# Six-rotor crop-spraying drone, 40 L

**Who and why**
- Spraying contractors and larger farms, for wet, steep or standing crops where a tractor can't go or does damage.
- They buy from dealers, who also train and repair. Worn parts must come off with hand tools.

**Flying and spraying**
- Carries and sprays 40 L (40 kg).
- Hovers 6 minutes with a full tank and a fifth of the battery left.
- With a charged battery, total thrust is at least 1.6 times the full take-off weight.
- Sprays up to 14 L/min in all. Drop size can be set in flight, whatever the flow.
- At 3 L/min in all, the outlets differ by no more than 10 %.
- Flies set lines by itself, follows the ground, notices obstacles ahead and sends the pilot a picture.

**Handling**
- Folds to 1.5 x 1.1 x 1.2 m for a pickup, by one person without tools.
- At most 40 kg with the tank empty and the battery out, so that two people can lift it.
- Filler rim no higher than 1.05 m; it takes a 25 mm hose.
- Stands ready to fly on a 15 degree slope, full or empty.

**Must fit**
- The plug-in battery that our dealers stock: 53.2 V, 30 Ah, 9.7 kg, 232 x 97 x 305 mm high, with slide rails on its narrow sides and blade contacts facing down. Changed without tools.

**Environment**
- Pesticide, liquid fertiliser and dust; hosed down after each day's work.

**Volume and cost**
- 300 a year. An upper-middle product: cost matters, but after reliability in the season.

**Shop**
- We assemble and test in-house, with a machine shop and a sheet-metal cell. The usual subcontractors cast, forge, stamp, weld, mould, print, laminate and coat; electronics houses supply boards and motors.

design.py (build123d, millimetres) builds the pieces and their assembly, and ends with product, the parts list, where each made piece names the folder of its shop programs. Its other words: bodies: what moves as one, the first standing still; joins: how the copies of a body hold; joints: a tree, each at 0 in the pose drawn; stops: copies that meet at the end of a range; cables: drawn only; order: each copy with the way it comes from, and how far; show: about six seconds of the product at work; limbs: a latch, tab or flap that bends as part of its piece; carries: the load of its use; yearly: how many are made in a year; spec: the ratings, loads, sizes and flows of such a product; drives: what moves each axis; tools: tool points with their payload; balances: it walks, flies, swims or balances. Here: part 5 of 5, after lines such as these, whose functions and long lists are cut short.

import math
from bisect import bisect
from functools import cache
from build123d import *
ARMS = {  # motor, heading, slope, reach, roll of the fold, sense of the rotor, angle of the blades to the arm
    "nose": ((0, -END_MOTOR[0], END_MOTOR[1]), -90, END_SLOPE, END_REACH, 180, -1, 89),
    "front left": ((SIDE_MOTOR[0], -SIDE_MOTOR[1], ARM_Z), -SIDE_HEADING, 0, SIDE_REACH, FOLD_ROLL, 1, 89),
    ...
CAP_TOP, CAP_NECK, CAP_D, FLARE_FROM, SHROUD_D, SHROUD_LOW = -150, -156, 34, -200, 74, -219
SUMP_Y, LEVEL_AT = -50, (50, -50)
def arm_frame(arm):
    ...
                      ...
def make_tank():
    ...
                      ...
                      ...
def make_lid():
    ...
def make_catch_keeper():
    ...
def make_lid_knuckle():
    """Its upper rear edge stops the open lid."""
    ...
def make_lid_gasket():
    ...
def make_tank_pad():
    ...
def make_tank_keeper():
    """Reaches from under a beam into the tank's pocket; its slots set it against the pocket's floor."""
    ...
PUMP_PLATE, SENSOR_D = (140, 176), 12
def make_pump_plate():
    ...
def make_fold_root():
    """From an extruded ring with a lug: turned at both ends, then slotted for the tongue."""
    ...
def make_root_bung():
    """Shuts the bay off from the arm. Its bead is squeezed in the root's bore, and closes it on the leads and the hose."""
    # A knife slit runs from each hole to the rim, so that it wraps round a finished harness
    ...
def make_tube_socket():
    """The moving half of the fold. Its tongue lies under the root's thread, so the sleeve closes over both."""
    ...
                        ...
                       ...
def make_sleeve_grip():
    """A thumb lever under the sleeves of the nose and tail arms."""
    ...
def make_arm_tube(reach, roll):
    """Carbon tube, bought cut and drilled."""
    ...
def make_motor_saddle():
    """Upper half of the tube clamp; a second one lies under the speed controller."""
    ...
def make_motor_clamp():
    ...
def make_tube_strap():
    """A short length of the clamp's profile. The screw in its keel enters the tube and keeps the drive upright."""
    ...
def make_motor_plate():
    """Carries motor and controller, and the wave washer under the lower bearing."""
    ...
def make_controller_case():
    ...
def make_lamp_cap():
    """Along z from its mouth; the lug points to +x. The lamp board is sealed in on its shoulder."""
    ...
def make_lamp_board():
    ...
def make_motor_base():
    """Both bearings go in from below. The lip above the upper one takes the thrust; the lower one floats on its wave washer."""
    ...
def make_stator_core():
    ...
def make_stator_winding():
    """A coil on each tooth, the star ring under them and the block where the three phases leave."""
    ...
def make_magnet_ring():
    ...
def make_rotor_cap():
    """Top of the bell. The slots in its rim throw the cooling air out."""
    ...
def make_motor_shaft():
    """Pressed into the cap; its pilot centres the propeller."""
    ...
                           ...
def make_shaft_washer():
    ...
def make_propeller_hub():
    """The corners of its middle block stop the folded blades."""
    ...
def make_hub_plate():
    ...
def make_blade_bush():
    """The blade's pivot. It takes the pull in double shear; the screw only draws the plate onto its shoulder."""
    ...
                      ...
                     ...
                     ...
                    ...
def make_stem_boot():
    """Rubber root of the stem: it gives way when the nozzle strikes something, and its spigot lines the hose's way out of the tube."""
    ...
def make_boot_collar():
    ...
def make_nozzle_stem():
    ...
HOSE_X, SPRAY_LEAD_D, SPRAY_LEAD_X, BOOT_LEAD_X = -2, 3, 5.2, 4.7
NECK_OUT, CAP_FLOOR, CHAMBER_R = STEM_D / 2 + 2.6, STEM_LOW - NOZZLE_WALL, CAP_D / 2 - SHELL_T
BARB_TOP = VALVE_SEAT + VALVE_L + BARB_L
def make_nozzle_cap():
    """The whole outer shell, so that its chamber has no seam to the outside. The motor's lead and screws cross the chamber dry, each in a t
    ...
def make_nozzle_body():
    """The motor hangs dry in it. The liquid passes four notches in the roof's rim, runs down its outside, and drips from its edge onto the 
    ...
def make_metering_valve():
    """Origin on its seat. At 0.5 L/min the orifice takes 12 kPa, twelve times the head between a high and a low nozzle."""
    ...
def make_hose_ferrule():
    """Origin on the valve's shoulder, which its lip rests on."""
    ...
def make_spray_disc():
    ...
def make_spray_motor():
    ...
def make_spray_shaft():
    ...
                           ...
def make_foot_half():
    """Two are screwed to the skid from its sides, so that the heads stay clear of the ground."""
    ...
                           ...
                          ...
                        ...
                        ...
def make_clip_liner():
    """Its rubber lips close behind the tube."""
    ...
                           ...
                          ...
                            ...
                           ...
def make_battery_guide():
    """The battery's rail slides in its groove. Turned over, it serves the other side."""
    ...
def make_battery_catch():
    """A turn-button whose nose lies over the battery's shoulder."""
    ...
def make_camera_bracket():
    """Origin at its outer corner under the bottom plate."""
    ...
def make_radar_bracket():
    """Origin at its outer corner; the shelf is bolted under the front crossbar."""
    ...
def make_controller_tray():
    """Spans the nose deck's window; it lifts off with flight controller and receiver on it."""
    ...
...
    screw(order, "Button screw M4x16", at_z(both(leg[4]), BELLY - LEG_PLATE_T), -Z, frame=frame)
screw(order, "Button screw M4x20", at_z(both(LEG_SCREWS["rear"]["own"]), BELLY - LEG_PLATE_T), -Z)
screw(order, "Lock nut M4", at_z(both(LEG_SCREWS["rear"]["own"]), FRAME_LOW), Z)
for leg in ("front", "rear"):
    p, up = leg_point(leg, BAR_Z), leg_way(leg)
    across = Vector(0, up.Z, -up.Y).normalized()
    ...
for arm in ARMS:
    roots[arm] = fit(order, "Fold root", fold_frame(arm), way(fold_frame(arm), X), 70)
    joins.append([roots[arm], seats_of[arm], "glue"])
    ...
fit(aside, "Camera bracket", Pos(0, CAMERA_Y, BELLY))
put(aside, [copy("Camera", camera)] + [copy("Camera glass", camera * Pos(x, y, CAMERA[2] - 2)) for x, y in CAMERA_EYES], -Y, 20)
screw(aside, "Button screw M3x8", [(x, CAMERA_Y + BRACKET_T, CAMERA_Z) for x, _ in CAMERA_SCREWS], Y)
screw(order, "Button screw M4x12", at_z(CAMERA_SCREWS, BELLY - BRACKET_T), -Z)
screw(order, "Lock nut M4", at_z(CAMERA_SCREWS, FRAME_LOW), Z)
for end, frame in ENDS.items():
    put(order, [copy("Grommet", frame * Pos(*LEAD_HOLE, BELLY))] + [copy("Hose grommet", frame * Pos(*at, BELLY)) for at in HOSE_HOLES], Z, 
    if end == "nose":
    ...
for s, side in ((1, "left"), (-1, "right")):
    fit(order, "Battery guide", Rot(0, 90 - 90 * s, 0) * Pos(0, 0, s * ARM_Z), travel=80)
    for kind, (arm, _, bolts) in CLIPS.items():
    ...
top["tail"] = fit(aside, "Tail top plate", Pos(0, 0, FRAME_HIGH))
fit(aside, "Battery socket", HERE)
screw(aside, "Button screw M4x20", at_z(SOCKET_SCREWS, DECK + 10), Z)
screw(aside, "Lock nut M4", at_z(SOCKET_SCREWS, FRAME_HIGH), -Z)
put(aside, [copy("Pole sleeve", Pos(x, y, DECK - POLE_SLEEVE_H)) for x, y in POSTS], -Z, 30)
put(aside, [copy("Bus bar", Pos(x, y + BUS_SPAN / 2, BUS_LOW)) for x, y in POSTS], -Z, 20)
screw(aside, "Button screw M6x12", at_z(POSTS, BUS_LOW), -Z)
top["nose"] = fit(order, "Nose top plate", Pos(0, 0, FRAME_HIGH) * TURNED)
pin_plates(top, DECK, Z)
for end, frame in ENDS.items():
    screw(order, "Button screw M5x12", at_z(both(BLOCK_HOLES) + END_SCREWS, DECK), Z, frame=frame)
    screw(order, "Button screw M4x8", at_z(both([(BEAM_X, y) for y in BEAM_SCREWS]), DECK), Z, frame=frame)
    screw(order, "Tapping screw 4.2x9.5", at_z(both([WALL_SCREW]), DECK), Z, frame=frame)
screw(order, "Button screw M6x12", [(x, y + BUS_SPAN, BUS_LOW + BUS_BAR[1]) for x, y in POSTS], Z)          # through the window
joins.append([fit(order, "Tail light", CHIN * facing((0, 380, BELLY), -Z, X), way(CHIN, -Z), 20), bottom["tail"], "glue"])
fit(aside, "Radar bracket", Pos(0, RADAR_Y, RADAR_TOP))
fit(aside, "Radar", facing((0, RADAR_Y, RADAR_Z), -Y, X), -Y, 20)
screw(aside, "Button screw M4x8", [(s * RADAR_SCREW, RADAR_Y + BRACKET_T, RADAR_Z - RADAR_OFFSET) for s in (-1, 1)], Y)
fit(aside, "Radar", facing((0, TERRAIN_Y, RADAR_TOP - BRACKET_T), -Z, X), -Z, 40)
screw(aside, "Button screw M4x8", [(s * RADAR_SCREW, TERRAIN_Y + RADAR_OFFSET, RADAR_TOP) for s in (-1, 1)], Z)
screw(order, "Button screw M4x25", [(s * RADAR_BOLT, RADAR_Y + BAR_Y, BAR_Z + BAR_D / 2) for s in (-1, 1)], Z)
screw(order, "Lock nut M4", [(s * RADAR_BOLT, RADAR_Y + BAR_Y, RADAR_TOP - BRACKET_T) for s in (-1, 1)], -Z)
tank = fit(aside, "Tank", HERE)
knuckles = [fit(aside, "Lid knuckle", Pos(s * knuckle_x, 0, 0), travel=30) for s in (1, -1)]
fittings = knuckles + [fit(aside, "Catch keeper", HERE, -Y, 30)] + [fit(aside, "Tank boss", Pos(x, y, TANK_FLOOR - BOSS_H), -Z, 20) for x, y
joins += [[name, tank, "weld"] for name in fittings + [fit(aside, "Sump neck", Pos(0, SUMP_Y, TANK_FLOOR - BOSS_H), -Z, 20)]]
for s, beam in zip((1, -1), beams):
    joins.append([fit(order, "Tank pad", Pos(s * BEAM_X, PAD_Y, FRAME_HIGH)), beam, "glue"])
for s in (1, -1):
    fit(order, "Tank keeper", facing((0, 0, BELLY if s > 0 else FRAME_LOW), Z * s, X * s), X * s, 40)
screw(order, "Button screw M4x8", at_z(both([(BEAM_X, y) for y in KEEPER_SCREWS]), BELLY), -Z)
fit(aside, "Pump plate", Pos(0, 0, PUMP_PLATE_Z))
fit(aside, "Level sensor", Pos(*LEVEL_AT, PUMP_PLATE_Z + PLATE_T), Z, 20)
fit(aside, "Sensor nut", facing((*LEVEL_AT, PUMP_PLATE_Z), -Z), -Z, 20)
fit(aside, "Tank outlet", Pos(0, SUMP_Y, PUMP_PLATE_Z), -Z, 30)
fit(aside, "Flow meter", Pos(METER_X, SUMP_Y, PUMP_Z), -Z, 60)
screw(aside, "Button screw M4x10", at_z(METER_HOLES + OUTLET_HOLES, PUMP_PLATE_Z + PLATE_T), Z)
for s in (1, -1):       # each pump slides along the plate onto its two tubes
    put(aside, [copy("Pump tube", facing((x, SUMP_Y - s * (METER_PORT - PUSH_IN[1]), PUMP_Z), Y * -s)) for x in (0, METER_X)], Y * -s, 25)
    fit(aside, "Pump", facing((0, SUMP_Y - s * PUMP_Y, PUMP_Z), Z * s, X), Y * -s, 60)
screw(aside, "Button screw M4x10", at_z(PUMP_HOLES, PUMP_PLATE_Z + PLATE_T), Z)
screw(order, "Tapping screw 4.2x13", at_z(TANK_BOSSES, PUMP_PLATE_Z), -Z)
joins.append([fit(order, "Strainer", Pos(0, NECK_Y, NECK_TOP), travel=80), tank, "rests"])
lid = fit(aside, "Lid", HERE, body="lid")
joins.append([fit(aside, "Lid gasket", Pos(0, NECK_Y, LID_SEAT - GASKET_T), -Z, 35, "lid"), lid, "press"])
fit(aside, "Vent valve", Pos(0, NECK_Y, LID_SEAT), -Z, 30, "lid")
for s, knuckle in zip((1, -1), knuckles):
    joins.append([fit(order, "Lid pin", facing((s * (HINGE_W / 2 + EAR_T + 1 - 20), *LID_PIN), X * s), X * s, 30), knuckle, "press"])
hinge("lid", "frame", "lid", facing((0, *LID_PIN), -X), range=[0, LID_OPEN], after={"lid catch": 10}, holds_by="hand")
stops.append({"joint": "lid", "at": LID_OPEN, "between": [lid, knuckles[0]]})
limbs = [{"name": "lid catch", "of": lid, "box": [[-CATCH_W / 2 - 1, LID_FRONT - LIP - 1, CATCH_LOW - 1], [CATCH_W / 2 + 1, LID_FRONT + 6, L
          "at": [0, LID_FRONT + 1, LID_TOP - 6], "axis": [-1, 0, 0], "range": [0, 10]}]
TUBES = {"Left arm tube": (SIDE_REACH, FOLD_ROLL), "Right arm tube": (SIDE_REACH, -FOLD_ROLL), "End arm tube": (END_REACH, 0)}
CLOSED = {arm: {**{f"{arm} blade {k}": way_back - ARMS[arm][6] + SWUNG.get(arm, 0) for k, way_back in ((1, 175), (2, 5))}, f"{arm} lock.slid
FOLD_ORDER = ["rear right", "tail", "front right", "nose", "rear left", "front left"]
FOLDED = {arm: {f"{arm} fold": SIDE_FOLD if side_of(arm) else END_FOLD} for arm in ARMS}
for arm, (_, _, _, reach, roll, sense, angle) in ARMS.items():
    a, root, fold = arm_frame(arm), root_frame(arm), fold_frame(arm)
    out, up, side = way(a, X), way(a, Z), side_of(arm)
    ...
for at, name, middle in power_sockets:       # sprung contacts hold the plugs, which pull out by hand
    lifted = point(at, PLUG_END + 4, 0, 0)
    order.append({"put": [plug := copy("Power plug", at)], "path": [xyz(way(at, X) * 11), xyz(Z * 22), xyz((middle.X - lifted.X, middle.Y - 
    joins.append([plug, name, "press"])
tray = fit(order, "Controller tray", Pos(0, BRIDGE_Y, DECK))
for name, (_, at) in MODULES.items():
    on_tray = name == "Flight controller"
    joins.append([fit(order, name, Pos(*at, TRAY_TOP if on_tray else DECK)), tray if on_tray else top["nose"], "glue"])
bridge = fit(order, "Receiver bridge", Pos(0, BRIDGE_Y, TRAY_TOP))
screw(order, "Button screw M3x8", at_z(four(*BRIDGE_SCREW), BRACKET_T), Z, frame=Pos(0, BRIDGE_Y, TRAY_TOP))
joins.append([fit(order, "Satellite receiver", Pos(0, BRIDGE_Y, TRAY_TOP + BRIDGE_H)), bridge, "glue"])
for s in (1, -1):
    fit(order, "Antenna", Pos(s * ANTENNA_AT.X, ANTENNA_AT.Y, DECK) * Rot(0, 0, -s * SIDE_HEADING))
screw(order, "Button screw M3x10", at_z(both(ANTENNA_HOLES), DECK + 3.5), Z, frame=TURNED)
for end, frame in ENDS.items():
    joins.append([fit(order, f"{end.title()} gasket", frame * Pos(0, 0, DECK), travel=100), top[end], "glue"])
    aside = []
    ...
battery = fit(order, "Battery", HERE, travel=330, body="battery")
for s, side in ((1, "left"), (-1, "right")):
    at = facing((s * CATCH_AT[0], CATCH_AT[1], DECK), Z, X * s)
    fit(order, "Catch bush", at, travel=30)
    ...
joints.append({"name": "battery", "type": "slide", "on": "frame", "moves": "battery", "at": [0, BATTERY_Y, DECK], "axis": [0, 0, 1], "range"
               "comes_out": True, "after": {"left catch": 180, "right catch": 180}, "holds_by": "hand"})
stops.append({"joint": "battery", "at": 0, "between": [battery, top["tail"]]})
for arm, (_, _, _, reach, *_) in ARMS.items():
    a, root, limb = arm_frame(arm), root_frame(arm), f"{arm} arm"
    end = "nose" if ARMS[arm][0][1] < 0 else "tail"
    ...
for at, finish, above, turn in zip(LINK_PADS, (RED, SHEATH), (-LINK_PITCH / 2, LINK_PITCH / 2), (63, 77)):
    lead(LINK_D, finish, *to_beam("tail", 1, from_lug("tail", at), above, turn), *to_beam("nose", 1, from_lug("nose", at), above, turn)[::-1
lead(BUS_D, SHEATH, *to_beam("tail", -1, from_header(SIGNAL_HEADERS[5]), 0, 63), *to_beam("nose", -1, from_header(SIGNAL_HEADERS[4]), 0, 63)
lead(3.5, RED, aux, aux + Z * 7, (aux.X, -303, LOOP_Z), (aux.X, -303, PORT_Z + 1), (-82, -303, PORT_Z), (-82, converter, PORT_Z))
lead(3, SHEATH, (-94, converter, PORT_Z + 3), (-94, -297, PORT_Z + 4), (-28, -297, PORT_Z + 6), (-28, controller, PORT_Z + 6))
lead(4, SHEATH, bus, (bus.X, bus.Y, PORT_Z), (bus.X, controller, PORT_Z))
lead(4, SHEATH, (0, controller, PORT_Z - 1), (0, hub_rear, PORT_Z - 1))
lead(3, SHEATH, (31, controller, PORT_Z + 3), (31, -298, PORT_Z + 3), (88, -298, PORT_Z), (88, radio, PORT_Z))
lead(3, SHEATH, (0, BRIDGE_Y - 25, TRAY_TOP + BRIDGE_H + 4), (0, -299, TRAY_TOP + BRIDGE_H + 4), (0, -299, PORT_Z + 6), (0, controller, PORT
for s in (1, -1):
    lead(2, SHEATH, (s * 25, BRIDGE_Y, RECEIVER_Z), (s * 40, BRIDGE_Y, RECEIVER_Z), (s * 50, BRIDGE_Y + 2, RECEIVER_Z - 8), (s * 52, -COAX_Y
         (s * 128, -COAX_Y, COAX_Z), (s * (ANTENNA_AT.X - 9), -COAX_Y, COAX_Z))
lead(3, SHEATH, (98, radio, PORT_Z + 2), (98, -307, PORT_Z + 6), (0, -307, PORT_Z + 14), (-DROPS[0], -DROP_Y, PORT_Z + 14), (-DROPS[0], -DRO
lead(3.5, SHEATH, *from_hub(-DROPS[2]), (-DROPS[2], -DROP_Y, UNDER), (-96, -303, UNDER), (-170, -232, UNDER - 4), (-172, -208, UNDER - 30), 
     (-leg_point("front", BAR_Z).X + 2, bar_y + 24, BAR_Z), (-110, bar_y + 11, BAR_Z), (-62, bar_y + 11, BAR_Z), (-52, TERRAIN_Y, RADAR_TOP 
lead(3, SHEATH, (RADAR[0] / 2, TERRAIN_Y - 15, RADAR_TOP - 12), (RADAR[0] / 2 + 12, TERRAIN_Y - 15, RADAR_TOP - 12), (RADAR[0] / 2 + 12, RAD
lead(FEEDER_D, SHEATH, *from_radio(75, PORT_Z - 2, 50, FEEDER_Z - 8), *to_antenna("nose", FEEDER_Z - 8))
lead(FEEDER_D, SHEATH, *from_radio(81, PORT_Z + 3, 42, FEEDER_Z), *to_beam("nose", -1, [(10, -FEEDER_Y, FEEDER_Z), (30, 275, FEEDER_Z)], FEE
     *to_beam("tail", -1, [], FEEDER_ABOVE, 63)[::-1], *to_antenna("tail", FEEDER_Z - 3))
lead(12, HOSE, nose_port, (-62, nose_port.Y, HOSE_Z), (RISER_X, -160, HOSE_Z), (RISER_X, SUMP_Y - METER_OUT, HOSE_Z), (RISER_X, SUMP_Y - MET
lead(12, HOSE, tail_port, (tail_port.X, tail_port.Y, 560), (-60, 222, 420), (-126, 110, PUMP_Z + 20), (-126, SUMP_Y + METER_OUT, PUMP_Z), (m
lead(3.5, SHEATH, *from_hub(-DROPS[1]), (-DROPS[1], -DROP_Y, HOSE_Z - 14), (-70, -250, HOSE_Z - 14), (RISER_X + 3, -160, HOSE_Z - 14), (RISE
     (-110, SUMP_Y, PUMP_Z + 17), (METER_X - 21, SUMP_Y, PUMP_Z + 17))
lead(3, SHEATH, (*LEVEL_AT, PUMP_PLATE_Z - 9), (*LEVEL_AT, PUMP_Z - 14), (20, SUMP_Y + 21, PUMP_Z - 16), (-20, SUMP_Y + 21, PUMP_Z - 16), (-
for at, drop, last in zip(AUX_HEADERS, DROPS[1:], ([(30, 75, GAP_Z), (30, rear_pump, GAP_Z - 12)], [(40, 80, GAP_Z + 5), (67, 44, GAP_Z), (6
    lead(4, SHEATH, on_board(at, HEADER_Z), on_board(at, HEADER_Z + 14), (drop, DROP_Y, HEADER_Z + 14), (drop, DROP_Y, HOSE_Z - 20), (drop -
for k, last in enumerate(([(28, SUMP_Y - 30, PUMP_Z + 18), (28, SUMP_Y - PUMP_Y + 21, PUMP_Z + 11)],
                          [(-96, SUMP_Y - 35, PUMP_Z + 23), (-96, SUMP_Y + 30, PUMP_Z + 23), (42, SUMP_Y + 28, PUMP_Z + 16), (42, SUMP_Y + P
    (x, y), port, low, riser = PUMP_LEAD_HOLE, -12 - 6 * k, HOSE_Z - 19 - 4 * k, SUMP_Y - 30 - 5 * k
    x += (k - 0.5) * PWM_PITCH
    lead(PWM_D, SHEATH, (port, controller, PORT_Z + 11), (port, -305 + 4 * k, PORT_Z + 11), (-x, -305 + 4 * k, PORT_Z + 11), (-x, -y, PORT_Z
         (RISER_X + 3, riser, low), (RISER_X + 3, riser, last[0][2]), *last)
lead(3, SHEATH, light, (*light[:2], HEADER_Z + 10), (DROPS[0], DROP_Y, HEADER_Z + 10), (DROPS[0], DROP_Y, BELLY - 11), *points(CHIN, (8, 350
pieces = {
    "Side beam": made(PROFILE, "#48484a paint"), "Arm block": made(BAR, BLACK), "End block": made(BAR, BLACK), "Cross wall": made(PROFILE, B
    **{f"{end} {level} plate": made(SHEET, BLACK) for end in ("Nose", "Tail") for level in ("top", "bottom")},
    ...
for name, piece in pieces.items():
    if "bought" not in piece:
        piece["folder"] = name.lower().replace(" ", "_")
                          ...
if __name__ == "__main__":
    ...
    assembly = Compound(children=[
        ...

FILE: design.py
        *copies("Rear leg plate", make_rear_leg_plate()),  # Rear leg plate
        *copies("Foot half", make_foot_half()),  # Foot half
        *copies("Front crossbar", make_front_crossbar()),  # Front crossbar
        *copies("Rear crossbar", make_rear_crossbar()),  # Rear crossbar
        *copies("Bar clamp A", make_bar_clamp_a()),  # Bar clamp A
        *copies("Bar clamp B", make_bar_clamp_b()),  # Bar clamp B
        *copies("High clip left", make_high_clip_left()),  # High clip left
        *copies("High clip right", make_high_clip_right()),  # High clip right
        *copies("Low clip left", make_low_clip_left()),  # Low clip left
        *copies("Low clip right", make_low_clip_right()),  # Low clip right
        *copies("Clip liner", make_clip_liner()),  # Clip liner
        *copies("Battery guide", make_battery_guide()),  # Battery guide
        *copies("Battery catch", make_battery_catch()),  # Battery catch
        *copies("Bus bar", make_bus_bar()),  # Bus bar
        *copies("Pole sleeve", make_pole_sleeve()),  # Pole sleeve
        *copies("Camera bracket", make_camera_bracket()),  # Camera bracket
        *copies("Radar bracket", make_radar_bracket()),  # Radar bracket
        *copies("Controller tray", make_controller_tray()),  # Controller tray
        *copies("Receiver bridge", make_receiver_bridge()),  # Receiver bridge
        *copies("Distribution board", make_distribution_board()),  # Distribution board
        *copies("Tank", make_tank()),  # Tank
        *copies("Tank boss", make_tank_boss()),  # Tank boss
        *copies("Sump neck", make_sump_neck()),  # Sump neck
        *copies("Lid knuckle", make_lid_knuckle()),  # Lid knuckle
        *copies("Catch keeper", make_catch_keeper()),  # Catch keeper
        *copies("Lid", make_lid()),  # Lid
        *copies("Lid gasket", make_lid_gasket()),  # Lid gasket
        *copies("Tank pad", make_tank_pad()),  # Tank pad
        *copies("Tank keeper", make_tank_keeper()),  # Tank keeper
        *copies("Pump plate", make_pump_plate()),  # Pump plate
        *copies("Fold root", make_fold_root()),  # Fold root
        *copies("Root bung", make_root_bung()),  # Root bung
        *copies("Tube socket", make_tube_socket()),  # Tube socket

        *copies("Lock sleeve", make_lock_sleeve()),  # Lock sleeve
        *copies("End sleeve", make_end_sleeve()),  # End sleeve
        *copies("Sleeve grip", make_sleeve_grip()),  # Sleeve grip
        *copies("Motor saddle", make_motor_saddle()),  # Motor saddle
        *copies("Motor clamp", make_motor_clamp()),  # Motor clamp
        *copies("Tube strap", make_tube_strap()),  # Tube strap
        *copies("Motor plate", make_motor_plate()),  # Motor plate
        *copies("Controller case", make_controller_case()),  # Controller case
        *copies("Lamp cap", make_lamp_cap()),  # Lamp cap
        *copies("Lamp board", make_lamp_board()),  # Lamp board
        *copies("Motor base", make_motor_base()),  # Motor base
        *copies("Rotor cap", make_rotor_cap()),  # Rotor cap
        *copies("Motor shaft", make_motor_shaft()),  # Motor shaft
        *copies("Bearing spacer", make_bearing_spacer()),  # Bearing spacer
        *copies("Shaft washer", make_shaft_washer()),  # Shaft washer
        *copies("Propeller hub", make_propeller_hub()),  # Propeller hub
        *copies("Hub plate", make_hub_plate()),  # Hub plate
        *copies("Blade bush", make_blade_bush()),  # Blade bush
        *copies("Blade CCW", make_blade_ccw()),  # Blade CCW
        *copies("Blade CW", make_blade_cw()),  # Blade CW
        *copies("Spar CCW", make_spar_ccw()),  # Spar CCW
        *copies("Spar CW", make_spar_cw()),  # Spar CW
        *copies("Stem boot", make_stem_boot()),  # Stem boot
        *copies("Boot collar", make_boot_collar()),  # Boot collar
        *copies("Nozzle stem", make_nozzle_stem()),  # Nozzle stem
        *copies("Nozzle cap", make_nozzle_cap()),  # Nozzle cap
        *copies("Nozzle body", make_nozzle_body()),  # Nozzle body
        *copies("Spray disc", make_spray_disc()),  # Spray disc
        *copies("Left arm tube", make_arm_tube(*TUBES["Left arm tube"])),  # Left arm tube
        *copies("Right arm tube", make_arm_tube(*TUBES["Right arm tube"])),  # Right arm tube
        *copies("End arm tube", make_arm_tube(*TUBES["End arm tube"])),  # End arm tube
        *copies("Stator core", make_stator_core()),  # Stator core
        *copies("Stator winding", make_stator_winding()),  # Stator winding
        *copies("Magnet ring", make_magnet_ring()),  # Magnet ring
        *copies("Bearing inner ring", make_bearing_inner()),  # Bearing inner ring
        *copies("Bearing outer ring", make_bearing_outer()),  # Bearing outer ring
        *copies("Wave washer", make_wave_washer()),  # Wave washer
        *copies("Speed controller", make_speed_controller()),  # Speed controller
        *copies("Spray motor", make_spray_motor()),  # Spray motor
        *copies("Spray shaft", make_spray_shaft()),  # Spray shaft
        *copies("Metering valve", make_metering_valve()),  # Metering valve
        *copies("Hose ferrule", make_hose_ferrule()),  # Hose ferrule
        *copies("Blade washer", make_blade_washer()),  # Blade washer
        *copies("Pivot washer", make_pivot_washer()),  # Pivot washer
        *copies("Battery", make_battery()),  # Battery
        *copies("Battery socket", make_battery_socket()),  # Battery socket
        *copies("Board terminal", make_board_terminal()),  # Board terminal
        *copies("Link lug", make_link_lug()),  # Link lug
        *copies("Power socket", make_power_socket()),  # Power socket
        *copies("Power plug", make_power_plug()),  # Power plug
        *copies("Flight controller", make_module("Flight controller")),  # Flight controller
        *copies("Power module", make_module("Power module")),  # Power module
        *copies("Radio receiver", make_module("Radio receiver")),  # Radio receiver
        *copies("Bus hub", make_module("Bus hub")),  # Bus hub
        *copies("Satellite receiver", make_satellite_receiver()),  # Satellite receiver
        *copies("Antenna", make_antenna()),  # Antenna
        *copies("Link antenna", make_link_antenna()),  # Link antenna
        *copies("Tail light", make_tail_light()),  # Tail light
        *copies("Camera", make_camera()),  # Camera
        *copies("Camera glass", make_camera_glass()),  # Camera glass
        *copies("Radar", make_radar()),  # Radar
        *copies("Pump", make_pump()),  # Pump
        *copies("Flow meter", make_flow_meter()),  # Flow meter
        *copies("Pump tube", make_pump_tube()),  # Pump tube
        *copies("Tank outlet", make_tank_outlet()),  # Tank outlet
        *copies("Level sensor", make_level_sensor()),  # Level sensor
        *copies("Sensor nut", make_plastic_nut(SENSOR_D)),  # Sensor nut
        *copies("Strainer", make_strainer()),  # Strainer
        *copies("Hose manifold", make_hose_manifold()),  # Hose manifold
        *copies("Hose elbow", make_hose_elbow()),  # Hose elbow
        *copies("Grommet", make_grommet()),  # Grommet
        *copies("Hose grommet", make_hose_grommet()),  # Hose grommet
        *copies("Pump lead grommet", make_pump_lead_grommet()),  # Pump lead grommet
        *copies("Link grommet", make_link_grommet()),  # Link grommet
        *copies("Bus grommet", make_bus_grommet(1)),  # Bus grommet
        *copies("Nose bus grommet", make_bus_grommet(-1)),  # Nose bus grommet
        *copies("Drain valve", make_drain_valve()),  # Drain valve
        *copies("Window guard", make_window_guard()),  # Window guard
        *copies("Lead bush", make_lead_bush()),  # Lead bush
        *copies("Vent valve", make_vent_valve()),  # Vent valve
        *copies("Board spacer", make_board_spacer()),  # Board spacer
        *copies("Tube pin", make_dowel(5, 45)),  # Tube pin
        *copies("Lid pin", make_dowel(4, 20)),  # Lid pin
        *copies("Spring pin", make_spring_pin()),  # Spring pin
        *copies("Cover insert", make_insert()),  # Cover insert
        *copies("Fold washer", make_fold_washer()),  # Fold washer
        *copies("Catch bush", make_catch_bush()),  # Catch bush
        *copies("Catch washer", make_catch_washer()),  # Catch washer
        *copies("Sleeve ring", make_sleeve_ring()),  # Sleeve ring
        *copies("Blade ring", make_blade_ring()),  # Blade ring
        *copies("Catch ring", make_catch_ring()),  # Catch ring
        *copies("Lead ring", make_lead_ring()),  # Lead ring
        *copies("Lock nut M4", make_lock_nut(4)),  # Lock nut M4
        *copies("Lock nut M6", make_lock_nut(6)),  # Lock nut M6
        *copies("Button screw M5x12", make_screw("Button screw M5x12")),  # Button screw M5x12
        *copies("Button screw M4x8", make_screw("Button screw M4x8")),  # Button screw M4x8
        *copies("Tapping screw 4.2x9.5", make_screw("Tapping screw 4.2x9.5")),  # Tapping screw 4.2x9.5
        *copies("Button screw M5x20", make_screw("Button screw M5x20")),  # Button screw M5x20
        *copies("Button screw M4x16", make_screw("Button screw M4x16")),  # Button screw M4x16
        *copies("Button screw M4x20", make_screw("Button screw M4x20")),  # Button screw M4x20
        *copies("Button screw M4x30", make_screw("Button screw M4x30")),  # Button screw M4x30
        *copies("Cap screw M5x65", make_screw("Cap screw M5x65")),  # Cap screw M5x65
        *copies("Button screw M3x8", make_screw("Button screw M3x8")),  # Button screw M3x8
        *copies("Button screw M4x12", make_screw("Button screw M4x12")),  # Button screw M4x12
        *copies("Button screw M3x10", make_screw("Button screw M3x10")),  # Button screw M3x10
        *copies("Button screw M4x40", make_screw("Button screw M4x40")),  # Button screw M4x40
        *copies("Button screw M4x25", make_screw("Button screw M4x25")),  # Button screw M4x25
        *copies("Button screw M4x10", make_screw("Button screw M4x10")),  # Button screw M4x10
        *copies("Tapping screw 4.2x13", make_screw("Tapping screw 4.2x13")),  # Tapping screw 4.2x13
        *copies("Cap screw M6x60", make_screw("Cap screw M6x60")),  # Cap screw M6x60
        *copies("Countersunk screw M5x12", make_screw("Countersunk screw M5x12")),  # Countersunk screw M5x12
        *copies("Cap screw M4x45", make_screw("Cap screw M4x45")),  # Cap screw M4x45
        *copies("Cap screw M4x35", make_screw("Cap screw M4x35")),  # Cap screw M4x35
        *copies("Cap screw M3x25", make_screw("Cap screw M3x25")),  # Cap screw M3x25
        *copies("Cap screw M2x6", make_screw("Cap screw M2x6")),  # Cap screw M2x6
        *copies("Cap screw M2x12", make_screw("Cap screw M2x12")),  # Cap screw M2x12
        *copies("Button screw M5x30", make_screw("Button screw M5x30")),  # Button screw M5x30
        *copies("Button screw M3x6", make_screw("Button screw M3x6")),  # Button screw M3x6
        *copies("Button screw M4x35", make_screw("Button screw M4x35")),  # Button screw M4x35
        *copies("Button screw M6x12", make_screw("Button screw M6x12")),  # Button screw M6x12
        *copies("Cap screw M5x80", make_screw("Cap screw M5x80")),  # Cap screw M5x80
        *copies("Tapping screw 2.2x6.5", make_screw("Tapping screw 2.2x6.5")),  # Tapping screw 2.2x6.5
    ])

SPIN = {f"{arm} {part}": ARMS[arm][5] * 360 * turns for arm in ARMS for part, turns in (("rotor", 4), ("disc", 8))}
product = {
    "name": "Six-rotor crop-spraying drone, 40 L", "yearly": 300, "balances": True,
    "pieces": pieces, "bodies": bodies, "joins": joins, "joints": joints, "stops": stops, "limbs": limbs, "drives": drives,
    "tools": [{"on": tank, "at": [0, SUMP_Y, 640], "payload_kg": 40}], "carries": [{"on": [tank], "newtons": 400}],
    # Rails. There is no wired stop: the pilot disarms by radio, and pulling the battery cuts everything.
    #   53.2 V (60.9 fully charged), 215 A in hover at full load, 520 A for seconds: battery (with fuse and BMS), socket, 16 x 4 bus bars, tail board; 25 mm2 link on M6 lugs in the left beam, nose board.
    #   Each rotor: XT90 on its board, 10 mm2 pair through the arm (36 A in hover, 86 A peak), speed controller, three phase leads. No brake and no encoder.
    #   Each pump: a fused two-pole outlet of the tail board, 2 A; its speed by a PWM lead of its own from the flight controller to its opto-isolated input.
    #   The power module: a fused outlet of the nose board, 1.2 A.
    #   12 V 4 A and 5 V 2 A from the power module: flight controller, and through it radio, satellite receiver, hub, radars, flow meter, level sensor, tail light (two cores).
    #   Camera: 12 V and video in one lead to the radio. Radio: a coaxial feeder each to the link antennas under nose and tail.
    #   From each speed controller, fused: 53 V 2 A for the spray motor, 12 V for the lamp.
    #   Each spray motor: its speed by a third core of its lead, from the speed controller's PWM output, which the flight controller sets over CAN 1. Disarmed, the discs stand still.
    #   Heading comes from the two GNSS posts, a coaxial lead each to the satellite receiver; its compass only stands by.
    #   CAN 1, the rotors alone, all inside frame and arms: flight controller, nose board, link in the right beam, tail board; a 3.5 mm lead from the boards to each speed controller.
    #   CAN 2: flight controller, hub, radars, flow meter.
    "cables": cables, "order": order,
    "show": [{"move": {"lid catch": 10}, "seconds": 0.1}, {"move": {"lid": 100}, "seconds": 0.5}, {"move": {"lid": 0}, "seconds": 0.5}, {"move": {"lid catch": 0}, "seconds": 0.1},
             {"move": SPIN, "seconds": 3.2, "steady": True},
             {"move": {k: v for arm in ARMS for k, v in CLOSED[arm].items()}, "seconds": 0.7},
             *[{"move": FOLDED[arm], "seconds": 0.4} for arm in FOLD_ORDER]],
    "spec": {"grams": 45700, "volts": 53.2, "flows": [{"of": "water", "bar": 0.3, "bore": 1.5, "in": xyz(point(arm_frame("nose"), HOSE_X, 0, BARB_TOP - 1)),
                                                       "out": xyz(point(arm_frame("nose"), 0, CHAMBER_R, FLARE_FROM - 8))}]},
}
